**Hand-over note: visit to a glazing contractor**

They set large façade panes on building sites and in workshops. Cranes can't get indoors and gangs can't lift the heavy units. They want a self-propelled, battery-powered vacuum lifter for glass, worked by one person walking with it or standing where the pane can be seen.

**What it has to do**
- Rated payload: 1000 kg, with the pane 0.6 m ahead of the front wheels.
- 200 kg at 2.5 m ahead of the front wheels. 400 kg with the middle of an upright pane 4.5 m up.
- Take panes lying flat on trestles or standing upright, and turn them to any angle in their own plane, gripped up to 150 mm off centre.
- Take panes up to 400 kg from low racks beside the route, at least 75° to either side.
- Correct the pane 80 mm sideways without driving.

**Where it goes**
- Through doorways 1150 mm wide and 2100 mm high, empty, with the vacuum head on.
- Up 10 % site ramps, empty.
- On their trailer: 2300 kg at most, vacuum head included.
- Outdoors in rain and dust. An eight-hour day without mains. The battery is to be 48 V, which their service people already handle.

**Safety**
- EN 13155 for building sites: with one vacuum system lost, the rest still holds twice the load. Count on a friction of 0.5 on glass.
- If power fails, the pane stays held and can be brought down by hand.

**Also**
- One person changes the vacuum head for another handling tool on site, with hand tools.

**Making it**
We expect 40 machines a year. We are a steel fabrication and machining shop: no dies or moulds for this volume, and drives are bought in.

---

**Three tonnes on two front tyres**

Two cases size the machine: 1000 kg close in and 200 kg far out. With about 1950 kg of machine, the close case puts nearly 3 t on the floor, mostly on the front pair. I choose solid tyres of 406 x 110 rated 1500 kg each. A pane 150 mm off centre, with the tower shifted 50 mm the same way, adds about 1000 x 0.20 / 0.90 = 220 kg to one of them; whether that tyre stays within its rating has to be worked out before release.

Outriggers would steady the machine, but the pane is also driven to its place, and then they are up. I use weight and wheelbase instead: 2260 mm from the driven front axle to a steered twin wheel, with tower, ballast and hydraulics toward the rear. The twin wheel turns 80° each way. The price is a narrow rear footing, so sideways tipping limits a pane held to the side.

The front wheels give 2 x 250 N·m / 0.203 m = 2.46 kN continuously. A 10 % ramp asks 1950 x 9.81 x 0.12 = 2.3 kN with rolling drag. Peak thrust is three times the rating.

**Reaching out and up from under a door**

A forklift mast would need several stages to pass a 2.1 m door, and still wouldn't reach forward. A telescopic boom does both. One extension isn't enough: retracted, the cups stand 0.50 m ahead of the tyres, so 2.5 m asks a 2.0 m stroke from an outer box 2.05 m long, which leaves no overlap. Two strokes of 1150 mm give 2.80 m with the boom level. At 55° the middle of an upright pane is 5.21 m up.

The sections are folded S355, 8 mm outside and 6 mm for the two that slide. Each box is two half shells with three bends and seams along back and belly. At full reach, 200 kg x 3.37 m plus about 9 kN·m of own weight makes 16 kN·m at the outer mouth. The load limiter stops at 18 kN·m, which bends the middle section to about 67 MPa (I = 34 x 10⁶ mm⁴, 126 mm to the belly).

The sections run on 24 acetal pads. Loads sit near the top corners and on the lower chamfers, where the walls are stiff. Folded boxes vary, so each pad has a shim pack, and steel stops take its drag.

**Lift, extension and side shift**

The lift cylinder has an 80 mm bore, giving 116 kN at 230 bar. Its lever is 0.57 m at the bottom, 0.63 m near 12° and 0.50 m at the top, so at least 57 kN·m. The heaviest case asks about 42 kN·m. Its stroke ends are the boom's stops.

The extension cylinders push 65 and 45 kN. Weight at 55° and pad friction ask roughly 23 and 20 kN. Their rod ends float, so pad play doesn't bend them.

Steering can't trim a pane by millimetres sideways. The whole tower therefore slides 100 mm on two 70 mm bars of 42CrMo4, 530 mm apart. The front bar carries about 78 kN, which bends it to about 200 MPa at the end of the shift. At a friction of 0.15 the two bars ask 21 kN; the shift cylinder gives 39 kN.

**A head that folds through 164°**

Picking from flat takes a tilt down to 95° below the boom; I also allow 69° above it, for overhead panes. A cylinder straight on the head would end 8° from dead centre at both ends, with 14 % of its lever left. A rocker and link keep 66 mm at the lower end and 51 mm at the upper, or 7.6 and 5.9 kN·m. With 1000 kg gripped 150 mm off centre, those ends ask about 6.6 and 5.1 kN·m.

Swing goes 88° to either side, so I use a helical rotary actuator of 4.4 kN·m. Pointing down, 500 kg off centre asks about 2.4. Rotation is a worm slewing drive, which holds by itself: 1000 kg x 0.15 m is 1.5 kN·m, against 2.0 rated.

The tool hangs by a 30 mm bar in two hooks and is locked by a 30 mm pin. Two M16 jack screws then take out the play. They need a spanner, but without them the pane would follow the clearance in the holes.

**Holding glass when half the vacuum is gone**

Four cups on two circuits would leave two in a line after a failure, and the pane could peel about that line. Six 400 mm cups on alternate circuits leave three, spread round the centre. Each circuit has its own pump, tank, latching valve, gauge, alarm and 24 V supply. The valve keeps its place without current.

At the alarm's -70 kPa, three cups press with 3 x 0.124 m² x 70 kPa = 26 kN. Flat, that is 2.65 times 1000 kg. At the worst tilt, weight both slides the pane and pulls it off, and the need rises by √5: 26 / (2 x 2.24 x 9.81) gives 590 kg at the required factor. Larger cups would make an already 1.27 m wide head wider. Before release for 1000 kg on site, a circuit needs 1000 / 590 = 1.7 times this cup area for a pane gripped at its centre, and about 1000 / 420 = 2.4 times for one gripped 150 mm off it, by the limit in the check below; cup size, mass and height under a door have to be worked out anew. Until then the shortfall stays open, and the limiter has to keep loads down to what one circuit can hold at the required factor.

**What this shop can make forty times**

Chassis, tower, coupler and yoke are mostly laser-cut plate, folded where needed and welded. Tubes are turned for the bosses. Welding moves holes, so pin seats are reamed or bored in line afterwards, and shims fit the axle, pads and swing fork. Collars sit tight on a box's back and leave 1.5 mm at the sides and belly for the weld. Hinge pins are tempered 42CrMo4, each with a keeper welded on so that it can't turn. The hood is 2 mm DC01, folded into flat facets, because we have no press dies. Cylinders, slewing drives, transaxle, pumps, controllers and cups are bought.

**Lines through a boom that grows by 2.3 m**

Two hoses and one cable rise inside the tower, with a bow for the lift, and enter the boom's tail. A fixed channel and an energy chain of 70 mm radius carry them to the inner section. Another bow beside the nose allows for the tilt. A slip ring feeds the yoke, so it turns endlessly. Covered hand holes reach the ports.

Four 12 V, 200 Ah batteries make 48 V and 9.6 kWh. A tiller and a radio remote give the operator both places to stand. A hand pump, manual valve overrides and a lowering screw bring a pane down without current.

**Building and servicing it**

The chassis is welded first and gets its axle, steering, ballast, hydraulics and batteries. The tower goes on its bars. The boom is nested from the inner section outward and pinned on, then the head is hung and locked. Electrics and hood follow. The top rear pads are changed through a covered hole in the boom's back. The side and belly rear pads need the sections drawn.

**Check against the brief**

- 1000 kg at 0.6 m: drives and boom suffice. Stability is estimated to 0.75 m; to be tested. The grip misses it on site at every tilt, and in the workshop at all but those within about 20° of flat, as below.
- 1000 kg under EN 13155 on site: missed at every tilt, since the grip may be 150 mm off centre, as below. Gripped at the centre, one circuit would hold 590 kg at any tilt, and 1000 kg only within about 10° of flat.
- 200 kg at 2.5 m: reach met, 2.80 m. Stability to be tested.
- 400 kg at 4.5 m: height met, 5.21 m. Stability to be tested.
- Flat, upright and any angle, 150 mm off centre: met for the movements, missed for the grip on one circuit. The worst placed of three cups carries 1 + 2 x 150 / 435 = 1.7 times its share, so 1000 kg lying flat keep a factor of only 1.6. The limiter must therefore take every grip as 150 mm off centre. That isn't in the model yet: its limiter still allows 1000 kg near flat and 590 kg elsewhere on site, and 1000 kg at any tilt in the workshop. Flat on site, the right limit is 2.65 / (2 x 1.7) = 0.78 t. At the worst tilt the same cup also takes 1 + 150 / 435 = 1.34 times its share of the sliding, or 2.7 at a friction of 0.5, which leaves 2.65 / (2 x √(1.7² + 2.7²)) = 0.42 t; one circuit's hold on the 400 kg panes is therefore to be tested at that tilt. In the workshop both circuits together have to hold twice the load, and the same sum gives 5.3 / (2 x √(1.7² + 2.7²)) = 0.83 t, so there 1000 kg is missed too, but for panes within about 20° of flat. Facing straight down needs the boom below 5°.
- Panes at the side: met for angle, 88°. The reach isn't shown: the cups come 0.38 m from the centre line, or 0.43 m with the tower shifted, but the tyres 0.505 m, so a rack has to stand ahead of them. With the boom 0.6 m out and 11° down and the head level, the pane's middle is 0.83 m up. Both have to be checked against the sizes of the contractor's racks, which we still have to ask for. The 400 kg is to be tested; against tipping I estimate 500 kg up to 2.2 m high, though on site the grip can allow less.
- Sideways correction: met over the whole stroke of 100 mm, if the tower starts near one end. From the middle it is 50 mm to either side.
- Doorway: met, 1010 mm over the tyres with the head swung aside, where the cups reach 0.40 m from the centre line. About 1.82 m high with the boom 5° down.
- Ramp: met on peak thrust. If the machine comes out at 2070 kg, the ramp asks 2.44 of the 2.46 kN continuous, so long climbs are to be tested.
- Mass: met, 1950 kg by design. Adding up the pieces gives nearer 2070 kg, so the first machine is weighed.
- Eight hours: to be tested. 80 % of the battery allows a mean draw of 0.96 kW.
- 48 V: met.
- Rain and dust: sealed boxes, drains and a drained well under the boom; to be tested.
- Power failure: means provided; holding time to be tested.
- Tool change with hand tools: missed. A spanner is enough for the coupler, but the parked head has nothing to stand on, and unhooked it could topple onto whoever changes it. No machine may be handed over without a steel stand that holds it steady at the coupler's height. Where the stand takes the head's weight, and how wide a foot it needs with the cups hanging ahead, has to be worked out; then the change is to be tested with one person.

The load chart lives in software and sensors. On slopes over 2° the limiter stops every outward move. Both are limits the operator will notice. The model still has the six 400 mm cups, and it doesn't yet have the stand for the parked head.

design.py (build123d, millimetres) builds the pieces and their assembly, and ends with product, the parts list, where each made piece names the folder of its shop programs. Part 1 of 6:

FILE: design.py
"""Battery-powered glazing robot with a telescopic boom and a six-cup vacuum yoke. It faces -y; its left flank is +x."""
from functools import cache
from math import acos, atan2, cos, degrees, dist, hypot, radians, sin, sqrt, tan

from build123d import *


# ---------------------------------------------------------------- wheels and axles
WIDTH = 1010
TYRE_R, TYRE_W, RIM_R = 203, 110, 128  # solid tyre 406 x 110
RIM_RIDGE = [(RIM_R, 35), (RIM_R + 10, 35), (RIM_R + 10, 75), (RIM_R, 75)]  # keys the tyre to its rim
GROOVES, GROOVE_W, GROOVE_L, GROOVE_DEEP = 24, 5, 55, 8
DISC_AT, DISC_T = 60, 8  # the rim's disc, from the tyre's inner face
RIM_VENTS, RIM_VENT, RIM_VENT_R = 5, (12, 40), 106
HUB_PCD, HUB_BOLTS, HUB_PILOT, HUB_D, HUB_T = 140, 5, 110, 170, 16  # wheel face 5 x M14 on 140
WHEELBASE, TWIN_GAP = 2260, 40
AXLE_TUBE, AXLE_BOLT, AXLE_SHIM_T = 70, (88, 45), 2  # a pack of shims takes up what the welded box leaves
BEARING_D, BEARING_BORE, BEARING_W, BEARING_X, HUB_LIP = 80, 40, 45, 72, 6
CUP_TIGHT, CONE_TIGHT = 0.03, 0.02  # bearing seats N7 and m5
RETAINER_PCD, RETAINER_T, REAR_AXLE_D = 95, 4, 50
POST_T, POST_FLANGE_T = 25, 20
SLEW_D, SLEW_H, SLEW_BODY, SLEW_RING, SLEW_BORE, SLEW_WORM = 250, 75, 62, 190, 60, 128
SLEW_BASE_PCD, SLEW_RING_PCD = 210, 156  # 8 x M12 each
DOWEL, DOWEL_SEAT, DOWEL_THREAD, DOWEL_TIGHT = (12, 30), 22, (6, 12), 0.015  # ISO 8735 m6, tapped at its outer end for a puller

# ---------------------------------------------------------------- chassis
BOX_HALF, BOX_FRONT, BOX_REAR, BOX_LOW, BELLY_T = 370, -133, 140, 116, 6
FRONT_T, FRONT_TOP, AXLE_CHEEK_T, FRAME_T = 10, 372, 20, 15
LEDGE_HALF, LEDGE_Z, LEDGE_T, LEDGE_Y, LIP_OUT, LIP_DOWN = 428, 418, 6, (-122, 150), 50, 68
COVER_T, COVER_RIM = 4, 17
CENTRE_SCREWS, SIDE_SCREWS = (142, 94, 233), (39, 74, 213)  # half pitch across, half pitch upward, height of the middle
SIDE_COVER_X, SLOT_Z = 300, 312
TUB_HALF, TUB_LOW, FLOOR_Z, FLOOR_T, TUB_TOP, TUB_REAR, TUB_END = 285, 160, 180, 15, 450, 1980, 2290
KEEL_HALF, KEEL_LOW, KEEL_T, KEEL_BEND = 225, 125, 5, 8  # with the floor it makes a closed box that takes the roll moment
DRAIN_D, DRAIN_X, DRAIN_Y, WELL_DRAIN = 20, 260, (185, 1640), (-110, 1545)
DECK_Z, DECK_T = 535, 20
BAR_Y, BAR_Z, BAR_D, BAR_CAP_T = (1700, 2230), 635, 70, 8  # side-shift bars
SHIFT_Y, SHIFT_STROKE, SHIFT_D, SHIFT_BOLT, SHIFT_LUG_X = 1965, 100, 70, 36, -40
SHIFT_RIB, SHIFT_RIB_Z = (460, 12), 45  # length and thickness
BATTERY, BATTERY_Y, BATTERY_PITCH = (522, 238, 220), 370, 250  # 12 V 200 Ah blocks
BATTERY_YS = [BATTERY_Y + k * BATTERY_PITCH for k in range(4)]
STRAP, STRAP_Y, STRAP_END, STRAP_POST, BATTERY_FRAME_T = (60, 40, 3), (226, 1264), 18, 20, 10
FOAM, FOAM_SQUEEZE = (50, 10), 3  # the strip under the strap
HAND_PUMP_AT, HAND_PUMP_SCREWS, HAND_PUMP_PORTS = (-230, 300), (-58, 58), (-34, 0)
POWER_Y, POWER_FEET, BANK_Y, BANK_FEET = 1400, (240, 100), 1592, 165
BALLAST, BALLAST_Y, BALLAST_PLATES, BALLAST_BOLT = (550, 270, 25), 1815, 2, 180
SHELF_Y, SHELF_T, SHELF_SCREW_Y = (330, 1090), 6, (360, 1040)
SHELF_Z = TUB_TOP + SHELF_T
UNITS = {  # on the shelf: x, y, length, width, height, sockets
    "Traction controller": (-160, 470, 200, 130, 60, 4), "Pump controller": (-160, 900, 200, 130, 60, 3), "Steering controller": (-160, 690, 160, 100, 45, 3),
    "Safety controller": (150, 450, 200, 120, 45, 12), "Radio and telematics unit": (185, 590, 120, 80, 35, 2), "Charger": (140, 750, 250, 158, 67, 2),
    "Converter": (20, 900, 80, 70, 45, 2), "Main contactor": (180, 900, 150, 80, 70, 10), "Slope sensor": (-170, 588, 60, 50, 35, 1), "Second converter": (-130, 788, 80, 70, 45, 2)}
SOCKET_D, SOCKET_H, SOCKET_PITCH = 22, 12, 28
GROMMET, STEERING_CABLE, EARTH_AT = 24, (240, 480), (-170, 2408)  # a grommet's hole passes a plug
BOARD, BOARD_HOLES, BOARD_T, SPACER_H, SHELF_BOARD = (100, 70), (45, 30), 1.6, 8, (20, 590)
HEADER_H, PLUG_H, CORE_ROOM = 9, 18, 19  # over the board: an MCV 1,5 header, and its mated plug; then room for the cores under the lid
CASE_T, CASE_POSTS, GLAND = 3, (58, 33), (14, 10)  # the board's sealed box
CASE = (130, 80, round(CASE_T + SPACER_H + BOARD_T + PLUG_H + CORE_ROOM))
BOARD_PLUGS = {"supply": (-16, 26), "alarm": (22, 26), "A": (-18, -26), "B": (18, -26)}

# ---------------------------------------------------------------- hood
SKIN, SKIN_R, SEAM = 2, 2, 0.1
NOSE_Y, NOSE_Z, KNEE_Z, BROW = -112, 420, 475, (-13, 636)
HOOD_SLOPE, SHOULDER_SLOPE, REAR_SLOPE = 12.6, 24, 6.5
STRIP_HALF, STRIP_END, STRIP_GAP, FLAT_HALF, HOOD_HALF, HOOD_TOP = 141, 1043, 2, 210, 370, 890
CREST_Y = BROW[0] + (HOOD_TOP - BROW[1]) / tan(radians(HOOD_SLOPE))
NOSE_CORNER, WAIST_Y, FALL_Y, HOOD_END, HOOD_TIP = (305, -77), 690, 1675, 1990, (245, 2210)
SKIRT_Z, SKIRT_IN, SKIRT_DOWN, SKIRT_Y = 190, 20, 30, (212, 1630)
WHEEL_ARCH = ((1830, 193), (1868, 240), (1868, 390), (1930, 474))
TAIL_LOW, TAIL_TOP, TAIL = 474, 705, ((370, 2185), (322, 2310), (205, 2465))
TAIL_SCREW_Y, TAIL_PANEL_Y = (2170, 2270), 2370
HANDLE, HANDLE_Y, HANDLE_Z, HANDLE_RIM = (125, 90), (815, 1570), 556, 10
STRIP_SCREW_X, NOSE_SCREW_Z, STRIP_SCREW_Y, SHELL_SCREW, SKIRT_SCREW_Y = 100, 449, (13, 899), (160, 251), 810
HOOD_FRAME_HALF, HOOD_FRAME_T, HOOD_LEG_Y, HOOD_FOOT = 185, 6, 1005, 55
WELL_HALF, WELL_LOW, WELL_DAM, WELL_END = 152, 730, 830, 1612
LAMP_AT, LAMP_D, PANEL_HOLE = (182, 1267), 50, 22.5
PANEL_FITTINGS, PANEL_Z, ANTENNA_AT = (-130, 95, 160), 630, (-60, 2420)

# ---------------------------------------------------------------- tiller
TILLER_Y, TILLER_LEAN, TILLER_REACH = 2560, 10, 460  # its steering axis; the parked arm's lean, and its length from the hinge to the head
TILLER_BODY, TILLER_HALF, TILLER_GRIP = [(98, 0, 15), (98, 66, 14), (48, 66, 4), (32, 100, 20), (32, 185, 14)], 35, 28
GRIP_LINE, GRIP_BEND = [(0, 132), (90, 132), (196, 104), (180, 40), (120, 20), (60, 16)], 35
THROTTLE, THROTTLE_WING, BELLY_SWITCH, TILLER_KEY = (33, 66, 72), (80, 50, 16), (76, 44, 204), (66, 26, 14)
TILLER_STEER, TILLER_FOLD, TILLER_LUG = 40, 55, 30  # either way, and down from parked; the lug that stops each, in degrees
TILLER_FOOT, TILLER_SCREW, TILLER_HOUSING, TILLER_HINGE_Z, TILLER_PLUG_Z = (110, 10), 42, (76, 45), 85, 30
TILLER_TUBE, TILLER_SEAT, TILLER_SOCKET, TILLER_SCREW_Z, TONGUE_HALF = (40, 4), 40, (60, 60), (18, 42), 60

# ---------------------------------------------------------------- tower
TOWER_HALF, CHEEK_T, TOWER_LOW, TOWER_TOP = 130, 20, 570, 1537
TOWER_FOOT, TOWER_HEAD, TOWER_REAR = (1625, 797), 2058, 2355
TOWER_PLATE_T, TOWER_THROAT, TOWER_BACK, TOWER_HORN = 8, 110, (600, 1000), (105, 1240)  # the back plate rises along both cheeks, clear of the boom
TOWER_WEB_Y, TOWER_WEB, HOSE_WAY_Z = 2120, (705, 1150), 830
SLEEVE_D, SLEEVE_BORE, SLEEVE_HALF, SHIFT_BUSH_L = 100, 80, 160, 60
PIVOT, PIVOT_PIN, PIVOT_BOSS, PIVOT_BORE, PIVOT_HALF = (2265, 1487), 50, 80, 60, 124
LIFT_FOOT, LIFT_PIN, LIFT_BOSS, LIFT_EYE_HALF = (2000, 920), 40, 70, 45
LIFT_BARREL, LIFT_CLOSED, LIFT_STROKE = 863, 945, 685  # closed, it stops the boom clear of the hood
OPENING_HALF = TOWER_HALF + CHEEK_T + SHIFT_STROKE / 2 + 25  # the hood leaves room for a finger at either end of the side shift
FLAG_T, FLAG_REACH, FLAG_SPIGOT = 6, 48, 25
PIN_CAP, PIN_CAP_TIGHT = (66, 4, 11), 0.8  # the domed cover on the lift foot pin: its diameter, rim and height
LINK_FLAG_REACH, SUNK_FLAG_T, GREASE_WAY = 42, 5, 5
GREASE_HOLE, GREASE_SLANT, GREASE_SPOT = 4, 45, (6, 4)  # a pin's outlet, its angle to the axis, and the diameter and depth of its spot face
PLAY, SLIP = 0.05, 0.2  # off a running shaft; round a piece that is pushed in and welded
SHIFT_PLAY = 0.4  # the two sleeves are welded in, and their pitch strays
EDGE_BREAK = 0.3  # blanks for paint are brushed until their cut edges are broken so far; it is drawn on the edges that a hand meets
BOX_GAP = 1.5  # collars and end plates sit on a folded box's back; at its sides and belly the weld fills this gap
NIPPLE_ANGLE, LIFT_EYE, LIFT_NIPPLE = 90, 76, (60, 38)  # where a bushed tube is greased; the lift cylinder's foot, and the angle and offset of its nipple

# ---------------------------------------------------------------- boom: s along it from the pivot, n above its back
BOOM_ANGLE, STROKE = 12, 1150
LIFT_RANGE = (-11, 55)
OUTER = (100, 0, -280, 42, 8, 12)
SLIDING_WALL, SLIDING_BEND, GAP, BELLY_GAP = 6, 8, 8, 18
OUTER_S, MIDDLE_S, INNER_S = (-150, 1900), (46, 1997), (135, 2075)
COLLAR_T, COLLAR_PITCH = 12, 68
OUTER_COLLAR, DARK_COLLAR = (115, 33, -290, 47), (100, 0, -266, 44)
END_T, DOUBLER_T, FLANGE_T = 20, 8, 15
BOOM_DRAIN = (30, 12)  # at the foot of the end plates
SADDLE, SADDLE_S, CLEVIS, CLEVIS_S, CLEVIS_T = (230, 128, 8), (1280, -30), (1298, -322), (1185, 1375), 12
PAD, WIDE_PAD, PAD_PLAY, SHIM_T = (160, 24), (160, 40), 0.4, 1  # a pack of shims under each pad sets its play and takes up wear
PAD_T, THICK_PAD_T = GAP - PAD_PLAY - SHIM_T, BELLY_GAP - PAD_PLAY - SHIM_T
STOP_L, KEEPER_L, KEEPER_SCREW, STOP_PLAY, STOP_T, KEEPER_T, THICK_STOP_T = 12, 34, 11, 0.2, 5, 6, 15  # steel at both ends of each pad takes its drag
REAR_PAD_IN, REAR_PAD_N, REAR_PAD_BELLY, MOUTH_PAD_TOP, MOUTH_PAD_N = 26, -62, 22, 19, -190  # rear and mouth pads pass each other, beside the seams
REAR_SCREWS, MOUTH_SCREWS, INSERT = (-54, 54), (54, 70), (7, 5)  # along a pad; the insert's outside and length
PAD_SINK, PAD_BORE = 2.5, 13  # a rear pad may wear so far, down to its brass screws and its stops
PAD_HOLE, PAD_HOLE_S, PAD_KEY, PAD_COVER, PAD_COVER_SCREW = (180, 56), 450, 14, (220, 150), (100, 62)  # the top rear pads are reached here
HATCH, HATCH_COVER, HATCH_T, HATCH_SCREW, HATCH_N, HATCH_S = (180, 76), (220, 92), 2, (100, 30), -126, (1180, 1655, 1320)  # hand holes: middle left, inner left and inner right web
RAM_X, RAM_N, RAM_L, RAM_FOOT_T, RAM_FLOAT, RAM_END_PLAY = -26, (-172, -82), 1275, 8, 2, 0.5  # telescope cylinders
RAM_D, RAM_BORE, RAM_ROD, RAM_SPIGOT, RAM_BOLT = (70, 60), (60, 50), (40, 35), (40, 30), ((22, 44), (26, 33))  # first and second
BALL_D, BALL_SEAT_T, BALL_PEG, RAM_HOLE = (64, 58), 30, 8, (78, 62)  # each barrel hangs in a ball seat and is borne again at its cap
SLIDE_RING, RING_LAND = (74, 67, 14), 4  # outside, groove and width; the land behind it
TRACK, TRACK_X, TRACK_S, REST_S, REST_T, PORT_SLOT = 3, -3, (140, 1330), 1180, 8, 26
CHAIN, CHAIN_ROOM, CHAIN_R, CHAIN_X, CHAIN_N, CHAIN_BEND, CHAIN_END, CHAIN_TONGUE = (48, 25), (38, 19), 70, 37, -55, 1380, 205, (30, 3)  # energy chain
GUIDE, GUIDE_S, GUIDE_SEAT_T, GUIDE_WINDOW = (44, 22, 3), (OUTER_S[0] - 32, 1300), 8, (52, 34)  # the open channel that takes the lines to the chain
TROUGH, TROUGH_S, LINER, LINER_SCREW = (54, 22, 2), (190, 1400), (48, 25, 10), (14, -84)
NOSE_HOSE_X, NOSE_HOSE_N, CLAMP_S, CLAMP_L = 57, (-50, -62, -74), 1965, 20
SENSOR_AT, SENSOR_SIZE = (-42, -60), (60, 50, 35, 1)

# ---------------------------------------------------------------- valve blocks and their fittings
HOSE_END, LARGE_HOSE_END, PIPE_END = (19, 20, 17, 50), (22, 22, 21, 55), (17, 16, 12, 20)  # G1/4, G3/8 and 8L: the nut's flats and length, the ferrule's diameter, the whole length
COUPLING, PLUG = (0, 0, 28, 75), (0, 0, 14, 20)  # an ISO 16028 pair; an M12 plug
MANIFOLD_H, PORT_PITCH, COUPLING_PITCH, BANK_TOP, BANK_ROW = 45, 26, 36, 110, 18
CHAIN_LANES, UNDER_LANES, UNDER_N = (24.5, CHAIN_X, 49.5), (10, -16, 36), -221  # pressure, cable and return: in the chain, and under its trough
JUNCTION, JUNCTION_SCREWS, TURN_SCREWS = ((8, 88), (-207, -104)), [(76, -118), (76, -190)], [(26, -152), (50, -152)]
BOOM_VALVE, BOOM_VALVE_AT, BOOM_VALVE_SCREWS, VALVE_SEAT = (42, 72), (2118, 42), [(0, -25), (0, 25)], (44, 6)  # half sizes, and its place over the nose; the seat's half width and thickness
TOOL_VALVE_HALF, TOOL_VALVE_B, TOOL_VALVE_SCREWS, SWING_PIPE = (60, 35), 191, [(-44, -18), (44, -18)], (50, 11)

# ---------------------------------------------------------------- tilt linkage and coupler
TILT_AT, TILT_PIN, TILT_ANGLE, TILT_RANGE = (2315, -100), 40, -10, (-95, 69)
ROCKER_AT, ROCKER_L, LINK_L, HORN, TILT_FOOT = (2196, -6), 218, 206, (68, -98), (1500, -90)
LINK_PIN, LINK_BUSH, LINK_EYE, ROCKER_PIN, LOCK_PIN = 35, 39, 30, 30, 30  # ISO 3547 bush 35 x 39 x 20
LINK_T, LINK_X, ROCKER_T, ROCKER_X, EAR_X, EAR_T = 20, 13, 15, 33.5, 50, 15
EAR_R, WEDGE, WEDGE_B = 28, (25, 13, 20), (70, -40)  # a lead-in's length, rise and thickness
NOSE_T, NOSE_N, NOSE_TAIL, TONGUE_END = 15, (-196, -46), 2003, 2165
ROCKER_HUB, COUPLER_HUB, HUB_HALF, HUB_BUSH_L = (52, 36), (62, 48), 64.5, 35  # outside, bore
TILT_CLOSED, TILT_STROKE, TILT_BARREL, TILT_BOSS, TILT_EYE_HALF = 510, 277, 430, 56, 50  # closed, it stops the tool clear of the nose
HOOK, LOCK, TOOL_A, TOOL_T = (125, 90), (125, -95), 165, 15
LOCK_HEAD, LOCK_HANDLE, LOCK_NOSE, LINCH_D = (40, 58), (10, 90), 15, 8
CLAMP_BAR_A, CLAMP_BAR_B, CLAMP_BAR_T, JACK_A, JACK, JACK_NUT, HOOK_SWING = 110, -135, 25, 135, (16, 50), 8, 20  # two jack screws draw the tool down into the hooks
WASHER_T, BIG_WASHER_T, RAM_WASHER_T = 4, 6, 8
SUNK_WASHER_D, SUNK_WASHER_T, SUNK_HEAD = TILT_PIN + 10, 5, {5: 11.2, 6: 13.4}  # the foot pin ends flat, to pass into the middle section; ISO 10642

# ---------------------------------------------------------------- head: a forward from the tilt pin, b upward
SWING_A, SWING_ANGLE, SWING_RANGE, SWING_HALF, SWING_PCD, SWING_REACH, SWING_T = 275, -7, 88, 125, 80, 115, 15
SWING_BODY, SWING_SHIM_T, SLIP_RING_BACK, DRIVE_PIN, DRIVE_PIN_R, DRIVE_PIN_L = 170, 1, 26, 8, 17, 10
SWING_FOOT_BOLTS, SWING_CABLE = [(x, b) for x in (-85, 85) for b in (-70, 0, 70)], 95
YOKE_TURN, HEX_TURN, HEX_R, BACK_T, YOKE_DEEP, LID_T, WALL_T, POST_R = -3, -5, 372, 15, 112, 3, 4, 332
CUPS, CUP_D, CUP_R, CUP_Z, CUP_H, CUP_PORT = 6, 400, 435, 145, 30, 105
ARM, ARM_R, ARM_HOSE, ARM_PLUG_L = (70, 50, 4), (200, 470), (-23.5, 12), 15
CUP_NECK, CUP_BUFFER, CUP_BALL, CUP_BALL_Z, CUP_SWIVEL = 10, 6, 20, 6, 4  # the ball swivel behind each cup
STEM_D, STEM_BUSH, STEM_FLANGE, STEM_TRAVEL, STEM_COLLAR = 25, 32, 5, 15, 6
SPRING_D, SPRING_WIRE, SPRING_COILS, SPRING_FREE = 42, 4.5, 6, 72
SPRING_Z = (BACK_T + ARM[1] + STEM_FLANGE, CUP_Z - CUP_NECK - STEM_COLLAR)
VACUUM = {"Vacuum pump": (25, 243, 72), "Vacuum tank": (85, 200, 105), "Vacuum valve": (141, 215, 55)}  # angle, radius, half pitch of the screws
TRAP_R, TRAP_D, TRAP_SCREW, CASE_AT = 315, 44, 32, (175, 132)  # the trap stands outside the valve; angle and radius of the board
GAUGE_AT, ALARM_AT = (-75, 85), (-20, 87)  # along the wall and above the yoke's back


# ---------------------------------------------------------------- geometry
def polar(r, angle, centre=(0, 0)):
    return centre[0] + r * cos(radians(angle)), centre[1] + r * sin(radians(angle))


def circle_of(d, count, start=0.0, centre=(0, 0)):
    return [polar(d / 2, start + 360 * k / count, centre) for k in range(count)]


def corners_of(half_u, half_v, centre=(0, 0)):
    return [(centre[0] + i * half_u, centre[1] + j * half_v) for i in (-1, 1) for j in (-1, 1)]


def heading(a, b):
    return degrees(atan2(b[1] - a[1], b[0] - a[0]))


def both_sides(points):
    """A half outline with its mirror image across u = 0."""
    return [*points, *((-p[0], *p[1:]) for p in reversed(points))]


def beside(points, by):
    """The open line that runs `by` to the right of the given one."""
    ways = [heading(a, b) for a, b in zip(points, points[1:])]
    turns = [(a, (b - a + 180) % 360 - 180) for a, b in zip([ways[0], *ways], [*ways, ways[-1]])]
    return [polar(by / cos(radians(turn / 2)), way + turn / 2 - 90, p) for p, (way, turn) in zip(points, turns)]


def facing(point, way):
    """A place whose z axis points that way."""
    return Plane(origin=point, z_dir=way).location


def meet(a, b, c):
    """The point that three planes share."""
    terms = (p.origin.dot(p.z_dir) * q.z_dir.cross(r.z_dir) for p, q, r in ((a, b, c), (b, c, a), (c, a, b)))
    return sum(terms, Vector()) / a.z_dir.dot(b.z_dir.cross(c.z_dir))


def at_x(x):
    return Plane.YZ.offset(x)


def at_y(y):
    return Plane.XZ.offset(-y)


def at_z(z):
    return Plane.XY.offset(z)


def upright(a, b):
    """The upright plane through two points of the plan."""
    return Plane(origin=(*a, 0), z_dir=(b[1] - a[1], a[0] - b[0], 0))


def across(s):
    """In the boom's or head's frame: the plane square to it at s, with x to the machine's left."""
    return Plane(origin=(s, 0, 0), x_dir=(0, 0, -1), z_dir=(1, 0, 0)).location


def nested(section, belly_gap):
    """The boom section that slides in this one. Its chamfers have the same gap as its belly."""
    half, top, bottom, cham, t, _ = section
    side, low = t + GAP, t + belly_gap
    return half - side, top - side, bottom + low, cham - side + (sqrt(2) - 1) * low, SLIDING_WALL, SLIDING_BEND


MIDDLE = nested(OUTER, BELLY_GAP)
INNER = nested(MIDDLE, GAP)
BOOM = Plane(origin=(0, *PIVOT), x_dir=(0, -cos(radians(BOOM_ANGLE)), sin(radians(BOOM_ANGLE))), z_dir=(-1, 0, 0)).location
HEAD = BOOM * Pos(*TILT_AT) * Rot(0, 0, TILT_ANGLE)
SWING = HEAD * Pos(SWING_A, 0) * Rot(0, SWING_ANGLE, 0)
ROTATOR = SWING * across(SWING_REACH + SWING_T)
YOKE = ROTATOR * Pos(0, 0, SLEW_H) * Rot(0, 0, YOKE_TURN)
ARMS = [YOKE * Rot(0, 0, 360 * k / CUPS) for k in range(CUPS)]
STEER = Pos(0, WHEELBASE, DECK_Z) * Rot(180, 0, 0)
TILLER = Pos(0, TILLER_Y, DECK_Z + DECK_T)
TILLER_ARM = TILLER * Pos(0, 0, TILLER_HINGE_Z) * Rot(-TILLER_LEAN, 0, 0)
LIFT_BASE = tuple((BOOM.inverse() * Pos(0, *LIFT_FOOT)).position)[:2]
HORN_AT = polar(hypot(*HORN), heading((0, 0), HORN) + TILT_ANGLE, TILT_AT)
HORN_SPAN = dist(ROCKER_AT, HORN_AT)
ROCKER_ANGLE = heading(ROCKER_AT, HORN_AT) - degrees(acos((ROCKER_L**2 + HORN_SPAN**2 - LINK_L**2) / (2 * ROCKER_L * HORN_SPAN)))
ROCKER_TIP = polar(ROCKER_L, ROCKER_ANGLE, ROCKER_AT)
TOWER_SLOPE = heading(TOWER_FOOT, (TOWER_HEAD, TOWER_TOP))
HOOD_LINE = [(NOSE_Y, NOSE_Z), (NOSE_Y, KNEE_Z), BROW, (CREST_Y, HOOD_TOP)]
HOOD_NORMAL = Vector(0, -sin(radians(HOOD_SLOPE)), cos(radians(HOOD_SLOPE)))


def on_hood(x, y):
    return Vector(x, y, BROW[1] + (y - BROW[0]) * tan(radians(HOOD_SLOPE)))


HOOD_FRAME_LINE = beside([*HOOD_LINE[:3], tuple(on_hood(0, HOOD_LEG_Y))[1:]], SKIN + HOOD_FRAME_T / 2)
HOOD_LEG_BACK = HOOD_FRAME_LINE[3][0] + HOOD_FRAME_T / 2
STRIP_SCREWS = [facing((x, NOSE_Y, NOSE_SCREW_Z), (0, -1, 0)) for x in (-STRIP_SCREW_X, STRIP_SCREW_X)]
STRIP_SCREWS += [facing(on_hood(x, y), HOOD_NORMAL) for y in STRIP_SCREW_Y for x in (-STRIP_SCREW_X, STRIP_SCREW_X)]
SHELL_SCREWS = [facing(on_hood(side * SHELL_SCREW[0], SHELL_SCREW[1]), HOOD_NORMAL) for side in (1, -1)]
SKIRT_SCREWS = [facing((side * (HOOD_HALF - SKIRT_IN / 2), SKIRT_SCREW_Y, SKIRT_Z - SKIRT_DOWN / 2), (side * SKIRT_DOWN, 0, -SKIRT_IN)) for side in (1, -1)]
TAIL_SCREWS = [(TUB_HALF + FRAME_T / 2, y) for y in TAIL_SCREW_Y]
PANEL_SCREWS = [(x, DECK_Z + DECK_T / 2) for x in (-150, 150)]
PANEL = [facing((x, TAIL[2][1], PANEL_Z), (0, 1, 0)) for x in PANEL_FITTINGS]
TILLER_GLAND, ANTENNA = facing((0, TAIL[2][1], DECK_Z + DECK_T + TILLER_PLUG_Z), (0, 1, 0)), Pos(*ANTENNA_AT, TAIL_TOP)
TILLER_SCREWS = [facing((0, TILLER_SOCKET[0] / 2, z), (0, 1, 0)) for at in (TILLER_SEAT, TILLER_REACH) for z in (at + up for up in TILLER_SCREW_Z)]  # on the arm: two in the socket, two in the head
FRONT_FEET = [(x, NOSE_Y + HOOD_FOOT - 17) for x in (-60, 60)]
REAR_FEET = [(x, HOOD_LEG_Y + HOOD_FOOT - 20) for x in (-170, 170)]
SHELF_SCREWS = [(side * (TUB_HALF + FRAME_T / 2), y) for side in (1, -1) for y in SHELF_SCREW_Y]
BELLY_SCREWS = [(side * (BOX_HALF - AXLE_CHEEK_T / 2), y) for side in (1, -1) for y in (-100, 100)]
AXLE_BOLTS = corners_of(*AXLE_BOLT)
SHIFT_BOLTS = corners_of(SHIFT_BOLT, SHIFT_BOLT, (SHIFT_Y, BAR_Z))
COVERS = [(0, CENTRE_SCREWS), (-SIDE_COVER_X, SIDE_SCREWS), (SIDE_COVER_X, SIDE_SCREWS)]
COVER_SCREWS = [p for x, (u, v, z) in COVERS for p in corners_of(u, v, (x, z))]
UNIT_SCREWS = [(x + side * (length / 2 + 10), y) for x, y, length, *_ in UNITS.values() for side in (-1, 1)]
WHEEL_BOLTS = circle_of(HUB_PCD, HUB_BOLTS, 90)
SLEW_BASE, SLEW_OUTPUT, SWING_BOLTS = circle_of(SLEW_BASE_PCD, 8, 22.5), circle_of(SLEW_RING_PCD, 8, 22.5), circle_of(SWING_PCD, 6)
SLEW_BASE_DOWELS, SLEW_RING_DOWELS, SWING_DOWELS = circle_of(SLEW_BASE_PCD, 2), circle_of(SLEW_RING_PCD, 2), circle_of(SWING_PCD, 2, 90)
RAM_BOLTS = [corners_of(*half, (RAM_X, n)) for half, n in zip(RAM_BOLT, RAM_N)]
GUIDE_N, TROUGH_N = CHAIN_N - CHAIN[1] / 2, CHAIN_N - 2 * CHAIN_R - CHAIN[1] / 2  # the undersides of the chain's two runs
GUIDE_SCREWS, ANCHOR_SCREW = [(GUIDE_S[0] + along, GUIDE_N + GUIDE[2], -CHAIN_X) for along in (9, 23)], (GUIDE_S[1] - CHAIN_TONGUE[0] / 2, GUIDE_N + GUIDE[2], -CHAIN_X)
CHAIN_SCREWS = [(CHAIN_X + side * 14, CHAIN_N - CHAIN_R - 8) for side in (-1, 1)]
LINE_N = [CHAIN_N - CHAIN_R + side * (CHAIN_R + 3) for side in (1, -1)]  # the lines lie against the outside of the chain's bend
BATTERY_TOP = FLOOR_Z + BATTERY[2]
STRAP_Z = BATTERY_TOP + FOAM[1] - FOAM_SQUEEZE
NOSE_COLLAR_S = MIDDLE_S[1] - COLLAR_T + COLLAR_PITCH
JACKS = [(JACK_A, side * (ROCKER_X + ROCKER_T / 2)) for side in (1, -1)]
COUPLER_LOW = HORN[1] - LINK_EYE
LINER_SCREWS = [(CHAIN_X + side * LINER_SCREW[0], LINER_SCREW[1]) for side in (-1, 1)]
WALL_R = HEX_R - 8
WALL_APOTHEM = WALL_R * cos(radians(30))
PIVOT_FLAG, CLEVIS_FLAG = -70, 170  # the way each keeper points
LIFT_FLAG, TILT_FLAG, ROCKER_FLAG, HORN_FLAG = -90, 190, heading(ROCKER_AT, TILT_AT), heading(HORN, (0, 0))
LID_SCREWS = circle_of(2 * POST_R, 6, 30)  # between the cups
VACUUM_SCREWS = [polar(r + side * half, angle + turn) for angle, r, half in VACUUM.values() for turn in (0, 180) for side in (-1, 1)]
CIRCUITS = [Rot(0, 0, turn) for turn in (0, 180)]
TRAPS = [circuit * Rot(0, 0, VACUUM["Vacuum valve"][0]) * Pos(TRAP_R, 0, BACK_T) for circuit in CIRCUITS]
YOKE_CASES = [circuit * Rot(0, 0, CASE_AT[0]) * Pos(CASE_AT[1], 0, BACK_T) * Rot(0, 0, 90) for circuit in CIRCUITS]
TRAP_SCREWS = [tuple((trap * Pos(0, side * TRAP_SCREW)).position)[:2] for trap in TRAPS for side in (-1, 1)]
SLIP_STATOR = circle_of(68, 2)
PAD_END = PAD[0] / 2 + STOP_PLAY


def pad_places(s, *seats):
    """Where wear pads meet the outside of a section, z outward. A seat is n, z and the way it looks; each comes once on either side."""
    return [Plane(origin=(s, n, side * z), x_dir=(1, 0, 0), z_dir=(0, up, side * out)).location for n, z, (up, out) in seats for side in (1, -1)]


def pad_screws(places, along):
    return [place * Pos(u, 0) for place in places for u in along]


def mouth_pads(section, ends):
    """Top, side and chamfer. The load bears on the chamfers, where the wall is stiff."""
    half, top, bottom, cham = section[:4]
    return pad_places(ends[1] - KEEPER_L - STOP_PLAY - PAD[0] / 2, (top, MOUTH_PAD_TOP, (1, 0)), (MOUTH_PAD_N, half, (0, 1)), (bottom + cham / 2, half - cham / 2, (-1, 1)))


def rear_pads(section, ends):
    """Top, side and belly. The load bears on the top, next to its corners."""
    half, top, bottom = section[:3]
    return pad_places(ends[0] + STOP_L + STOP_PLAY + PAD[0] / 2, (top, half - REAR_PAD_IN, (1, 0)), (REAR_PAD_N, half, (0, 1)), (bottom, REAR_PAD_BELLY, (-1, 0)))


def nipple_seat(outside):
    way = (*polar(1, NIPPLE_ANGLE), 0)
    return facing(Vector(way) * outside / 2, way)


LIFT_NIPPLE_SEAT = facing((*polar(LIFT_EYE / 2, LIFT_NIPPLE[0]), LIFT_NIPPLE[1]), (*polar(1, LIFT_NIPPLE[0]), 0))


# ---------------------------------------------------------------- features
def outline(*corners, mode=Mode.ADD):
    """In a sketch: a polygon whose corners are (u, v) or (u, v, radius)."""
    face = Face(Wire.make_polygon([c[:2] for c in corners]))
    for u, v, r in (c for c in corners if len(c) == 3):
        face = face.fillet_2d(r, [face.vertices().sort_by_distance((u, v, 0))[0]])
    add(face if face.normal_at().Z > 0 else -face, mode=mode)


def lobes(*circles):
    """In a sketch: the outline that wraps circles (u, v, radius), given anticlockwise."""
    runs = []
    for a, b in zip(circles, [*circles[1:], circles[0]]):
        out = heading(a, b) - degrees(acos((a[2] - b[2]) / dist(a[:2], b[:2])))
        runs.append((polar(a[2], out, a), polar(b[2], out, b), out))
    edges = []
    for (start, end, out), (onward, _, next_out), c in zip(runs, [*runs[1:], runs[0]], [*circles[1:], circles[0]]):
        edges.append(Edge.make_line(start, end))
        if c[2]:
            edges.append(Edge.make_three_point_arc(end, polar(c[2], out + (next_out - out) % 360 / 2, c), onward))
    add(Face(Wire(edges)))


def sector(r, start, end):
    """In a sketch: a slice of a circle between two angles."""
    a, b = polar(r, start), polar(r, end)
    add(Face(Wire([Edge.make_line((0, 0), a), Edge.make_three_point_arc(a, polar(r, (start + end) / 2), b), Edge.make_line(b, (0, 0))])))


def holes(d, *spots):
    """In a sketch: round holes."""
    with Locations(*spots):
        Circle(d / 2, mode=Mode.SUBTRACT)


def windows(width, height, radius, *spots):
    """In a sketch: windows with round corners."""
    with Locations(*spots):
        RectangleRounded(width, height, radius, mode=Mode.SUBTRACT)


def strip(middle, t, radius):
    """In a sketch: the section of sheet that is bent along this middle line."""
    with BuildLine() as line:
        FilletPolyline(*middle, radius=radius + t / 2)
    trace(line.line, line_width=t)


def drill(d, depth, *places):
    """In a part: holes that go in against each place's z axis."""
    with Locations(*places):
        Cylinder(d / 2, depth, align=(Align.CENTER, Align.CENTER, Align.MAX), mode=Mode.SUBTRACT)


def rod(d, start, end, mode=Mode.ADD):
    """In a part: a cylinder from one point to another."""
    way = Vector(end) - Vector(start)
    add(Solid.make_cylinder(d / 2, way.length, Plane(origin=start, z_dir=way)), mode=mode)


def block(x, y, z, mode=Mode.ADD):
    """In a part: a box between two values on each axis."""
    add(Solid.make_box(*(abs(b - a) for a, b in (x, y, z)), Plane(origin=(min(x), min(y), min(z)))), mode=mode)


def turned(*profile, mode=Mode.ADD):
    """In a part: a body turned about z; a corner (r, z, c) is chamfered by c."""
    points = []
    for before, corner, after in zip([profile[-1], *profile], profile, [*profile[1:], profile[0]]):
        points += [polar(corner[2], heading(corner, other), corner) for other in (before, after)] if len(corner) == 3 else [corner]
    with BuildSketch(Plane.XZ) as section:
        outline(*points)
    revolve(section.sketch, Axis.Z, mode=mode)


def section_corners(half, top, bottom, cham, radius, grow=0.0):
    """The corners of a boom section, grown all round."""
    lean, r = grow * tan(radians(22.5)), radius + grow
    return both_sides([(half + grow, top + grow, r), (half + grow, bottom + cham - lean, r), (half - cham + lean, bottom - grow, r)])


def break_rim(plate, by, openings=()):
    """In a part: breaks the outline of a plate that lies square to z, and its openings at these spots, on both faces."""
    if by:
        levels = plate.faces().sort_by(Axis.Z)
        rims = [wire for face in (levels[0], levels[-1]) for wire in (face.outer_wire(), *(face.inner_wires().sort_by_distance(spot)[0] for spot in openings))]
        chamfer([edge for wire in rims for edge in wire.edges()], by)


def break_cuts(sheet, t, by, only=None):
    """In a part: breaks the cut edges of a bent sheet of thickness t, on both faces; or only those of the cuts named."""
    if by:
        through = [edge for edge in sheet.edges() if abs(edge.length - t) < 0.001]
        cut_faces = only or [face for face in sheet.faces() if any(edge in through for edge in face.edges())]
        chamfer([edge for face in cut_faces for edge in face.edges() if edge not in through], by)


def sheet_of(facets, folds, broken):
    """In a part: sheet that is folded over flat facets of the hood. Each fold has its radius; where two facets only meet, they leave a seam.
    Cut edges are broken outside, and inside too where they aren't the root of a seam."""
    every = hood_facets()
    normal = {name: Face(Wire.make_polygon(points)).normal_at() for name, points in every.items()}
    normal = {name: n if n.dot(every[name][0] - Vector(0, 1000, 500)) > 0 else -n for name, n in normal.items()}
    sides = {name: list(zip(points, [*points[1:], points[0]])) for name, points in every.items()}
    edge_at, solids = {}, []
    for name in facets:
        points, n, lines = every[name], normal[name], []
        sense = 1 if sum((a.cross(b) for a, b in sides[name]), Vector()).dot(n) > 0 else -1
        for a, b in sides[name]:
            other = next((o for o in every if o != name and any({a, b} == {p, q} for p, q in sides[o])), None)
            lean = tan(radians(n.get_angle(normal[other]) / 2)) if other else 0
            back = (SKIN_R + SKIN) * lean if {name, other} in folds else (SKIN * lean + SEAM) * bool(other)
            way = (b - a).normalized()
            lines.append((Plane(origin=a + n.cross(way) * sense * back, z_dir=n.cross(way)), other))
        inset = [meet(Plane(origin=points[0], z_dir=n), before[0], after[0]) for before, after in zip([lines[-1], *lines], lines)]
        edge_at.update({(name, other): (a, b) for (_, other), a, b in zip(lines, inset, [*inset[1:], inset[0]])})
        facet = Solid.extrude(Face(Wire.make_polygon(inset)), -n * SKIN)
        cuts = [(a + b) / 2 - n * depth for (_, other), a, b in zip(lines, inset, [*inset[1:], inset[0]]) if {name, other} not in folds for depth in ((0,) if other else (0, SKIN))]
        solids.append(facet.chamfer(broken, None, [facet.edges().sort_by_distance(p)[0] for p in cuts]) if broken else facet)
    for one, other in map(sorted, folds):
        a, _ = edge_at[one, other]
        way = normal[one].cross(normal[other]).normalized()
        spans = [sorted((p - a).dot(way) for p in edge_at[pair]) for pair in ((one, other), (other, one))]
        p, q = a + way * max(s[0] for s in spans), a + way * min(s[1] for s in spans)
        rim = Face(Wire.make_polygon([p, q, q - normal[one] * SKIN, p - normal[one] * SKIN]))
        solids.append(Solid.revolve(rim, normal[one].get_angle(normal[other]), Axis(p - normal[one] * (SKIN_R + SKIN), way)))
    add(solids[0].fuse(*solids[1:]) if solids[1:] else solids[0])


def mirrored(part, plane):
    with BuildPart() as other:
        mirror(part, about=plane)
    return other.part


# ---------------------------------------------------------------- hood
@cache
def hood_facets():
    """The outer facets of the hood's left half, each by its corners."""
    fall, rear = tan(radians(SHOULDER_SLOPE)), tan(radians(REAR_SLOPE))
    top, flat, side, seam = Plane(origin=(0, *BROW), z_dir=HOOD_NORMAL), at_x(FLAT_HALF), at_x(HOOD_HALF), STRIP_HALF + STRIP_GAP
    front_shoulder = Plane(origin=(FLAT_HALF, *BROW), z_dir=(fall, -tan(radians(HOOD_SLOPE)), 1))
    rear_shoulder = Plane(origin=(FLAT_HALF, FALL_Y, HOOD_TOP), z_dir=(fall, rear, 1))
    flank = upright(NOSE_CORNER, (HOOD_HALF, WAIST_Y))
    brow, knee, foot = Vector(FLAT_HALF, *BROW), Vector(FLAT_HALF, NOSE_Y, KNEE_Z), Vector(FLAT_HALF, NOSE_Y, NOSE_Z)
    corner_knee, corner_foot = Vector(*NOSE_CORNER, KNEE_Z), Vector(*NOSE_CORNER, NOSE_Z)
    corner_top = meet(Plane(origin=knee, z_dir=(corner_knee - knee).cross(brow - knee)), front_shoulder, flank)
    waist, crest, crest_out = meet(front_shoulder, side, at_y(WAIST_Y)), meet(top, flat, at_y(CREST_Y)), meet(front_shoulder, side, at_y(CREST_Y))
    ridge, ridge_out, end = meet(rear_shoulder, at_x(OPENING_HALF), at_y(FALL_Y)), meet(rear_shoulder, side, at_y(FALL_Y)), meet(rear_shoulder, side, at_y(HOOD_END))
    tip, deck_end = meet(rear_shoulder, at_x(HOOD_TIP[0]), at_y(HOOD_TIP[1])), Vector(FLAT_HALF, FALL_Y - 85, HOOD_TOP)
    on_flank = lambda y, z: meet(flank, at_y(y), at_z(z))
    on_side = lambda y, z: Vector(HOOD_HALF, y, z)
    tuck = Vector(-SKIRT_IN, 0, -SKIRT_DOWN)
    skirt = [on_flank(SKIRT_Y[0], SKIRT_Z), on_side(WAIST_Y, SKIRT_Z), on_side(SKIRT_Y[1], SKIRT_Z)]
    tail_top, tail_low = [Vector(*p, TAIL_TOP) for p in TAIL], [Vector(*p, TAIL_LOW) for p in TAIL]
    step = on_side(HOOD_END, TAIL_TOP)
    return {
        "nose foot": [Vector(seam, NOSE_Y, NOSE_Z), foot, knee, Vector(seam, NOSE_Y, KNEE_Z)],
        "nose": [Vector(seam, NOSE_Y, KNEE_Z), knee, brow, Vector(seam, *BROW)],
        "corner foot": [foot, corner_foot, corner_knee, knee],
        "corner": [knee, corner_knee, corner_top, brow],
        "top": [Vector(seam, *BROW), brow, crest, Vector(seam, CREST_Y, HOOD_TOP)],
        "deck": [Vector(seam, CREST_Y, HOOD_TOP), crest, deck_end, deck_end - Vector(20, 0, 0), Vector(seam, FALL_Y - 255, HOOD_TOP)],
        "front shoulder": [brow, corner_top, waist, crest_out, crest],
        "shoulder": [crest, crest_out, ridge_out, ridge, deck_end + Vector(3, 0, -3 * fall) + Vector(0, 4, 0), deck_end + Vector(3, 0, -3 * fall), deck_end],
        "rear shoulder": [ridge, ridge_out, end, tip],
        "end": [end, step, Vector(*HOOD_TIP, TAIL_TOP), tip],
        "flank": [corner_foot, on_flank(LEDGE_Y[1] + 2, NOSE_Z), on_flank(SKIRT_Y[0], LEDGE_Z - LIP_DOWN - 10), skirt[0], skirt[1], waist, corner_top, corner_knee],
        "side": [skirt[1], skirt[2], on_side(SKIRT_Y[1], WHEEL_ARCH[0][1]), *(on_side(*p) for p in WHEEL_ARCH), tail_low[0], tail_top[0], step, end, ridge_out, crest_out, waist],
        "front skirt": [skirt[0], skirt[0] + tuck, skirt[1] + tuck, skirt[1]],
        "skirt": [skirt[1], skirt[1] + tuck, skirt[2] + tuck, skirt[2]],
        "tail": [tail_low[0], tail_low[1], tail_top[1], tail_top[0]],
        "tail corner": [tail_low[1], tail_low[2], tail_top[2], tail_top[1]],
        "tail top": [step, *tail_top, *(Vector(*p, TAIL_TOP) for p in ((TAIL[2][0], TAIL_PANEL_Y + 30), (OPENING_HALF, TAIL_PANEL_Y), (OPENING_HALF, HOOD_END)))],
    }


def make_left_hood_side(broken=EDGE_BREAK):
    with BuildPart() as side:
        sheet_of(["side", "flank", "skirt", "front skirt", "tail", "tail corner"],
                 [{"side", "flank"}, {"side", "skirt"}, {"flank", "front skirt"}, {"side", "tail"}, {"tail", "tail corner"}], broken)
        with BuildSketch(at_x(HOOD_HALF)):
            with Locations(*((y, HANDLE_Z) for y in HANDLE_Y)):
                RectangleRounded(HANDLE[0] - 2 * HANDLE_RIM + 0.4, HANDLE[1] - 2 * HANDLE_RIM + 0.4, 6)
        extrude(amount=-SKIN, mode=Mode.SUBTRACT)
        drill(6.6, SKIN, SKIRT_SCREWS[0])
    return side.part


def make_right_hood_side(broken=EDGE_BREAK):
    return mirrored(make_left_hood_side(broken), Plane.YZ)


def shoulder(broken, lamp):
    with BuildPart() as part:
        sheet_of(["front shoulder", "top", "shoulder", "deck", "rear shoulder", "end"],
                 [{"front shoulder", "top"}, {"front shoulder", "shoulder"}, {"shoulder", "deck"}, {"shoulder", "rear shoulder"}, {"rear shoulder", "end"}], broken)
        drill(6.6, SKIN, SHELL_SCREWS[0])
        if lamp:
            drill(PANEL_HOLE, SKIN, Pos(*LAMP_AT, HOOD_TOP))
    return part.part


def make_left_shoulder(broken=EDGE_BREAK):
    return shoulder(broken, lamp=True)


def make_right_shoulder(broken=EDGE_BREAK):
    return mirrored(shoulder(broken, lamp=False), Plane.YZ)

def make_left_nose_corner(broken=EDGE_BREAK):
    with BuildPart() as corner:
        sheet_of(["corner", "nose", "corner foot", "nose foot"], [{"corner", "nose"}, {"corner", "corner foot"}, {"nose", "nose foot"}], broken)
    return corner.part


def make_right_nose_corner(broken=EDGE_BREAK):
    return mirrored(make_left_nose_corner(broken), Plane.YZ)


def make_tail_top(broken=EDGE_BREAK):
    with BuildPart() as top:
        sheet_of(["tail top"], [], broken)
        drill(6.6, SKIN, *(Pos(*p, TAIL_TOP) for p in TAIL_SCREWS))
    return top.part


def make_centre_strip(broken=EDGE_BREAK):
    with BuildPart() as part:
        with BuildSketch(Plane.YZ):
            strip(beside([*HOOD_LINE[:3], tuple(on_hood(0, STRIP_END))[1:]], SKIN / 2), SKIN, SKIN_R)
        extrude(amount=STRIP_HALF, both=True)
        break_cuts(part, SKIN, broken)
        drill(6.6, SKIN, *STRIP_SCREWS)
    return part.part


def make_tail_panel(broken=EDGE_BREAK):
    with BuildPart() as panel:
        with BuildSketch(Plane.YZ):
            strip(beside([(TAIL_PANEL_Y, TAIL_TOP), (TAIL[2][1], TAIL_TOP), (TAIL[2][1], TAIL_LOW)], SKIN / 2), SKIN, SKIN_R)
        extrude(amount=TAIL[2][0] - 3, both=True)
        break_cuts(panel, SKIN, broken)
        drill(6.6, SKIN, *(facing((x, TAIL[2][1], z), (0, 1, 0)) for x, z in PANEL_SCREWS))
        drill(PANEL_HOLE, SKIN, *PANEL, TILLER_GLAND, ANTENNA)
        block((-TONGUE_HALF - 2, TONGUE_HALF + 2), (TAIL[2][1] - SKIN, TAIL[2][1]), (TAIL_LOW, DECK_Z + DECK_T + 2), Mode.SUBTRACT)  # it drops over the tiller's tongue
    return panel.part


def make_hood_frame():
    t, under = HOOD_FRAME_T, HOOD_FRAME_LINE
    with BuildPart() as frame:
        with BuildSketch(Plane.YZ):
            strip([(NOSE_Y + HOOD_FOOT, LEDGE_Z + t / 2), (under[0][0], LEDGE_Z + t / 2), *under[1:], (under[3][0], SHELF_Z + t / 2), (HOOD_LEG_Y + HOOD_FOOT, SHELF_Z + t / 2)], t, t)
        extrude(amount=HOOD_FRAME_HALF, both=True)
        nose = Vector(0, BROW[0] - NOSE_Y, BROW[1] - KNEE_Z)
        openings = ((Plane(on_hood(0, 455), (1, 0, 0), HOOD_NORMAL), 240, 780), (Plane((0, HOOD_LEG_Y, 660), (1, 0, 0), (0, 1, 0)), 290, 320),
                    (Plane(Vector(0, NOSE_Y, KNEE_Z) + nose / 2, (1, 0, 0), Vector(1, 0, 0).cross(nose)), 240, 135))
        for plane, width, length in openings:
            with BuildSketch(plane):
                RectangleRounded(width, length, 20)
            extrude(amount=2 * t, both=True, mode=Mode.SUBTRACT)
        drill(6, SKIN + t, *STRIP_SCREWS, *SHELL_SCREWS)
        drill(6.6, t, *(Pos(*p, LEDGE_Z + t) for p in FRONT_FEET), *(Pos(*p, SHELF_Z + t) for p in REAR_FEET))
    return frame.part


def make_boom_well(broken=EDGE_BREAK):
    """A black trough that lines the hood's opening in front of the tower."""
    top = HOOD_TOP - SKIN - 3
    with BuildPart() as well:
        with BuildSketch(at_y(HOOD_LEG_BACK)):
            strip([(WELL_HALF, top), *both_sides([(WELL_HALF, WELL_LOW)]), (-WELL_HALF, top)], SKIN, SKIN_R)
        extrude(amount=WELL_END - HOOD_LEG_BACK, dir=(0, 1, 0))
        break_cuts(well, SKIN, broken)
        with BuildSketch(Plane.YZ):
            outline((HOOD_LEG_Y, top - 40), (CREST_Y + 20, top), (HOOD_LEG_Y, top))
        extrude(amount=2 * WELL_HALF, both=True, mode=Mode.SUBTRACT)
        drill(PANEL_HOLE, SKIN, Pos(*WELL_DRAIN, WELL_LOW + SKIN / 2))
    return well.part


def make_well_end():
    half = WELL_HALF - SKIN / 2
    with BuildPart() as wall:
        with BuildSketch():
            outline(*both_sides([(half, WELL_LOW + SKIN / 2, SKIN_R), (half, WELL_DAM)]))
        extrude(amount=SKIN)
    return wall.part


def make_skirt_tab(broken=EDGE_BREAK):
    t, lean = HOOD_FRAME_T, SKIRT_IN / SKIRT_DOWN
    low = SKIRT_Z - SKIRT_DOWN + 1
    slope = beside([(HOOD_HALF - SKIRT_IN, SKIRT_Z - SKIRT_DOWN), (HOOD_HALF - 2 * lean, SKIRT_Z - 2)], -SKIN - t / 2)
    knee = (slope[0][0] + (low + t / 2 - slope[0][1]) * lean, low + t / 2)
    with BuildPart() as tab:
        with BuildSketch(Plane.XZ):
            strip([(TUB_HALF + FRAME_T, knee[1]), knee, slope[1]], t, t)
        extrude(amount=20, both=True)
        break_cuts(tab, t, broken)
        drill(6, SKIN + t, Pos(0, -SKIRT_SCREW_Y) * SKIRT_SCREWS[0])
    return tab.part


# ---------------------------------------------------------------- chassis
def make_floor(broken=EDGE_BREAK):
    drains = [*((side * DRAIN_X, y) for side in (-1, 1) for y in DRAIN_Y), (-DRAIN_X, WELL_DRAIN[1])]
    with BuildPart() as floor:
        with BuildSketch():
            outline(*both_sides([(TUB_HALF, BOX_REAR), (TUB_HALF, TUB_REAR - FRAME_T)]))
            holes(10, *corners_of(*POWER_FEET, (0, POWER_Y)), (-BANK_FEET, BANK_Y), (BANK_FEET, BANK_Y))
            holes(16, (-BALLAST_BOLT, BALLAST_Y), (BALLAST_BOLT, BALLAST_Y))
            holes(DRAIN_D, *drains)
        extrude(amount=FLOOR_T)
        break_rim(floor, broken, drains)
    return floor.part


def make_keel():
    half, top = KEEL_HALF - KEEL_T / 2, FLOOR_Z - FLOOR_T
    with BuildPart() as keel:
        with BuildSketch(at_y(BOX_REAR)):
            strip(both_sides([(half, top), (half, KEEL_LOW + KEEL_T / 2)]), KEEL_T, KEEL_BEND)
        extrude(amount=TUB_REAR - FRAME_T - BOX_REAR, dir=(0, 1, 0))
    return keel.part


def make_side_plate(broken=EDGE_BREAK):
    top = TAIL_TOP - SKIN
    with BuildPart() as plate:
        with BuildSketch():
            outline((BOX_REAR, TUB_LOW), (TUB_REAR, TUB_LOW), (TUB_REAR, 400, 40), (TUB_REAR + 60, 490, 40), (TUB_END, 490, 20), (TUB_END, top), (1590, top, 40),
                    (1340, TUB_TOP, 60), (290, TUB_TOP, 20), (210, 330, 20), (BOX_REAR, 330))
            holes(BAR_D, *((y, BAR_Z) for y in BAR_Y))
            holes(SHIFT_D + 2, (SHIFT_Y, BAR_Z))
            holes(10, *SHIFT_BOLTS)
        extrude(amount=FRAME_T)
        break_rim(plate, broken)
        drill(8, 20, *(facing((y, TUB_TOP, FRAME_T / 2), (0, 1, 0)) for y in SHELF_SCREW_Y))
        drill(6, 16, *(facing((y, top, FRAME_T / 2), (0, 1, 0)) for y in TAIL_SCREW_Y))
    return plate.part


def make_front_plate(broken=EDGE_BREAK):
    slots = [(side * SIDE_COVER_X, SLOT_Z + 3) for side in (-1, 1)]
    with BuildPart() as plate:
        with BuildSketch():
            outline(*both_sides([(BOX_HALF, BOX_LOW - BELLY_T), (BOX_HALF, FRONT_TOP)]))
            for x, (u, v, z) in COVERS:
                windows(2 * u - 24, 2 * v - 24, 10, (x, z))
            windows(36, 18, 2, *slots)
            holes(8, *COVER_SCREWS)
        extrude(amount=FRONT_T)
        break_rim(plate, broken, slots)
    return plate.part


def cover(screws, rim, broken):
    u, v, _ = screws
    with BuildPart() as plate:
        with BuildSketch():
            RectangleRounded(2 * (u + rim), 2 * (v + COVER_RIM - 3), 18)
            holes(9, *corners_of(u, v))
        extrude(amount=COVER_T)
        break_rim(plate, broken)
    return plate.part


def make_centre_cover(broken=EDGE_BREAK):
    return cover(CENTRE_SCREWS, COVER_RIM + 7, broken)


def make_side_cover(broken=EDGE_BREAK):
    return cover(SIDE_SCREWS, COVER_RIM + 5, broken)


def make_axle_cheek():
    top, slot = LEDGE_Z - LEDGE_T, AXLE_TUBE / 2 + 1
    with BuildPart() as cheek:
        with BuildSketch():
            outline((BOX_FRONT, BOX_LOW), (BOX_REAR, BOX_LOW), (BOX_REAR, top), (BOX_FRONT + 23, top), (BOX_FRONT, FRONT_TOP + 10))
            with Locations((0, (TYRE_R + BOX_LOW - slot) / 2)):
                SlotCenterToCenter(TYRE_R - BOX_LOW + slot, 2 * slot, rotation=90, mode=Mode.SUBTRACT)
            holes(13.5, *corners_of(*AXLE_BOLT, (0, TYRE_R)))
        extrude(amount=AXLE_CHEEK_T)
        drill(8, 20, *(facing((y, BOX_LOW, AXLE_CHEEK_T / 2), (0, -1, 0)) for _, y in BELLY_SCREWS[:2]))
    return cheek.part


def make_axle_shim():
    """It slides up round the axle's tube."""
    slot = AXLE_TUBE / 2 + 1
    with BuildPart() as shim:
        with BuildSketch():
            RectangleRounded(2 * AXLE_BOLT[0] + 32, 2 * AXLE_BOLT[1] + 32, 5)
            with Locations((0, slot)):
                SlotCenterToCenter(2 * slot, 2 * slot, rotation=90, mode=Mode.SUBTRACT)
            holes(13.5, *AXLE_BOLTS)
        extrude(amount=AXLE_SHIM_T)
    return shim.part


def make_front_bulkhead():
    with BuildPart() as plate:
        with BuildSketch():
            outline(*both_sides([(BOX_HALF - AXLE_CHEEK_T, BOX_LOW), (BOX_HALF - AXLE_CHEEK_T, LEDGE_Z - LEDGE_T)]))
            windows(460, 150, 30, (0, 295))
        extrude(amount=FRAME_T)
    return plate.part
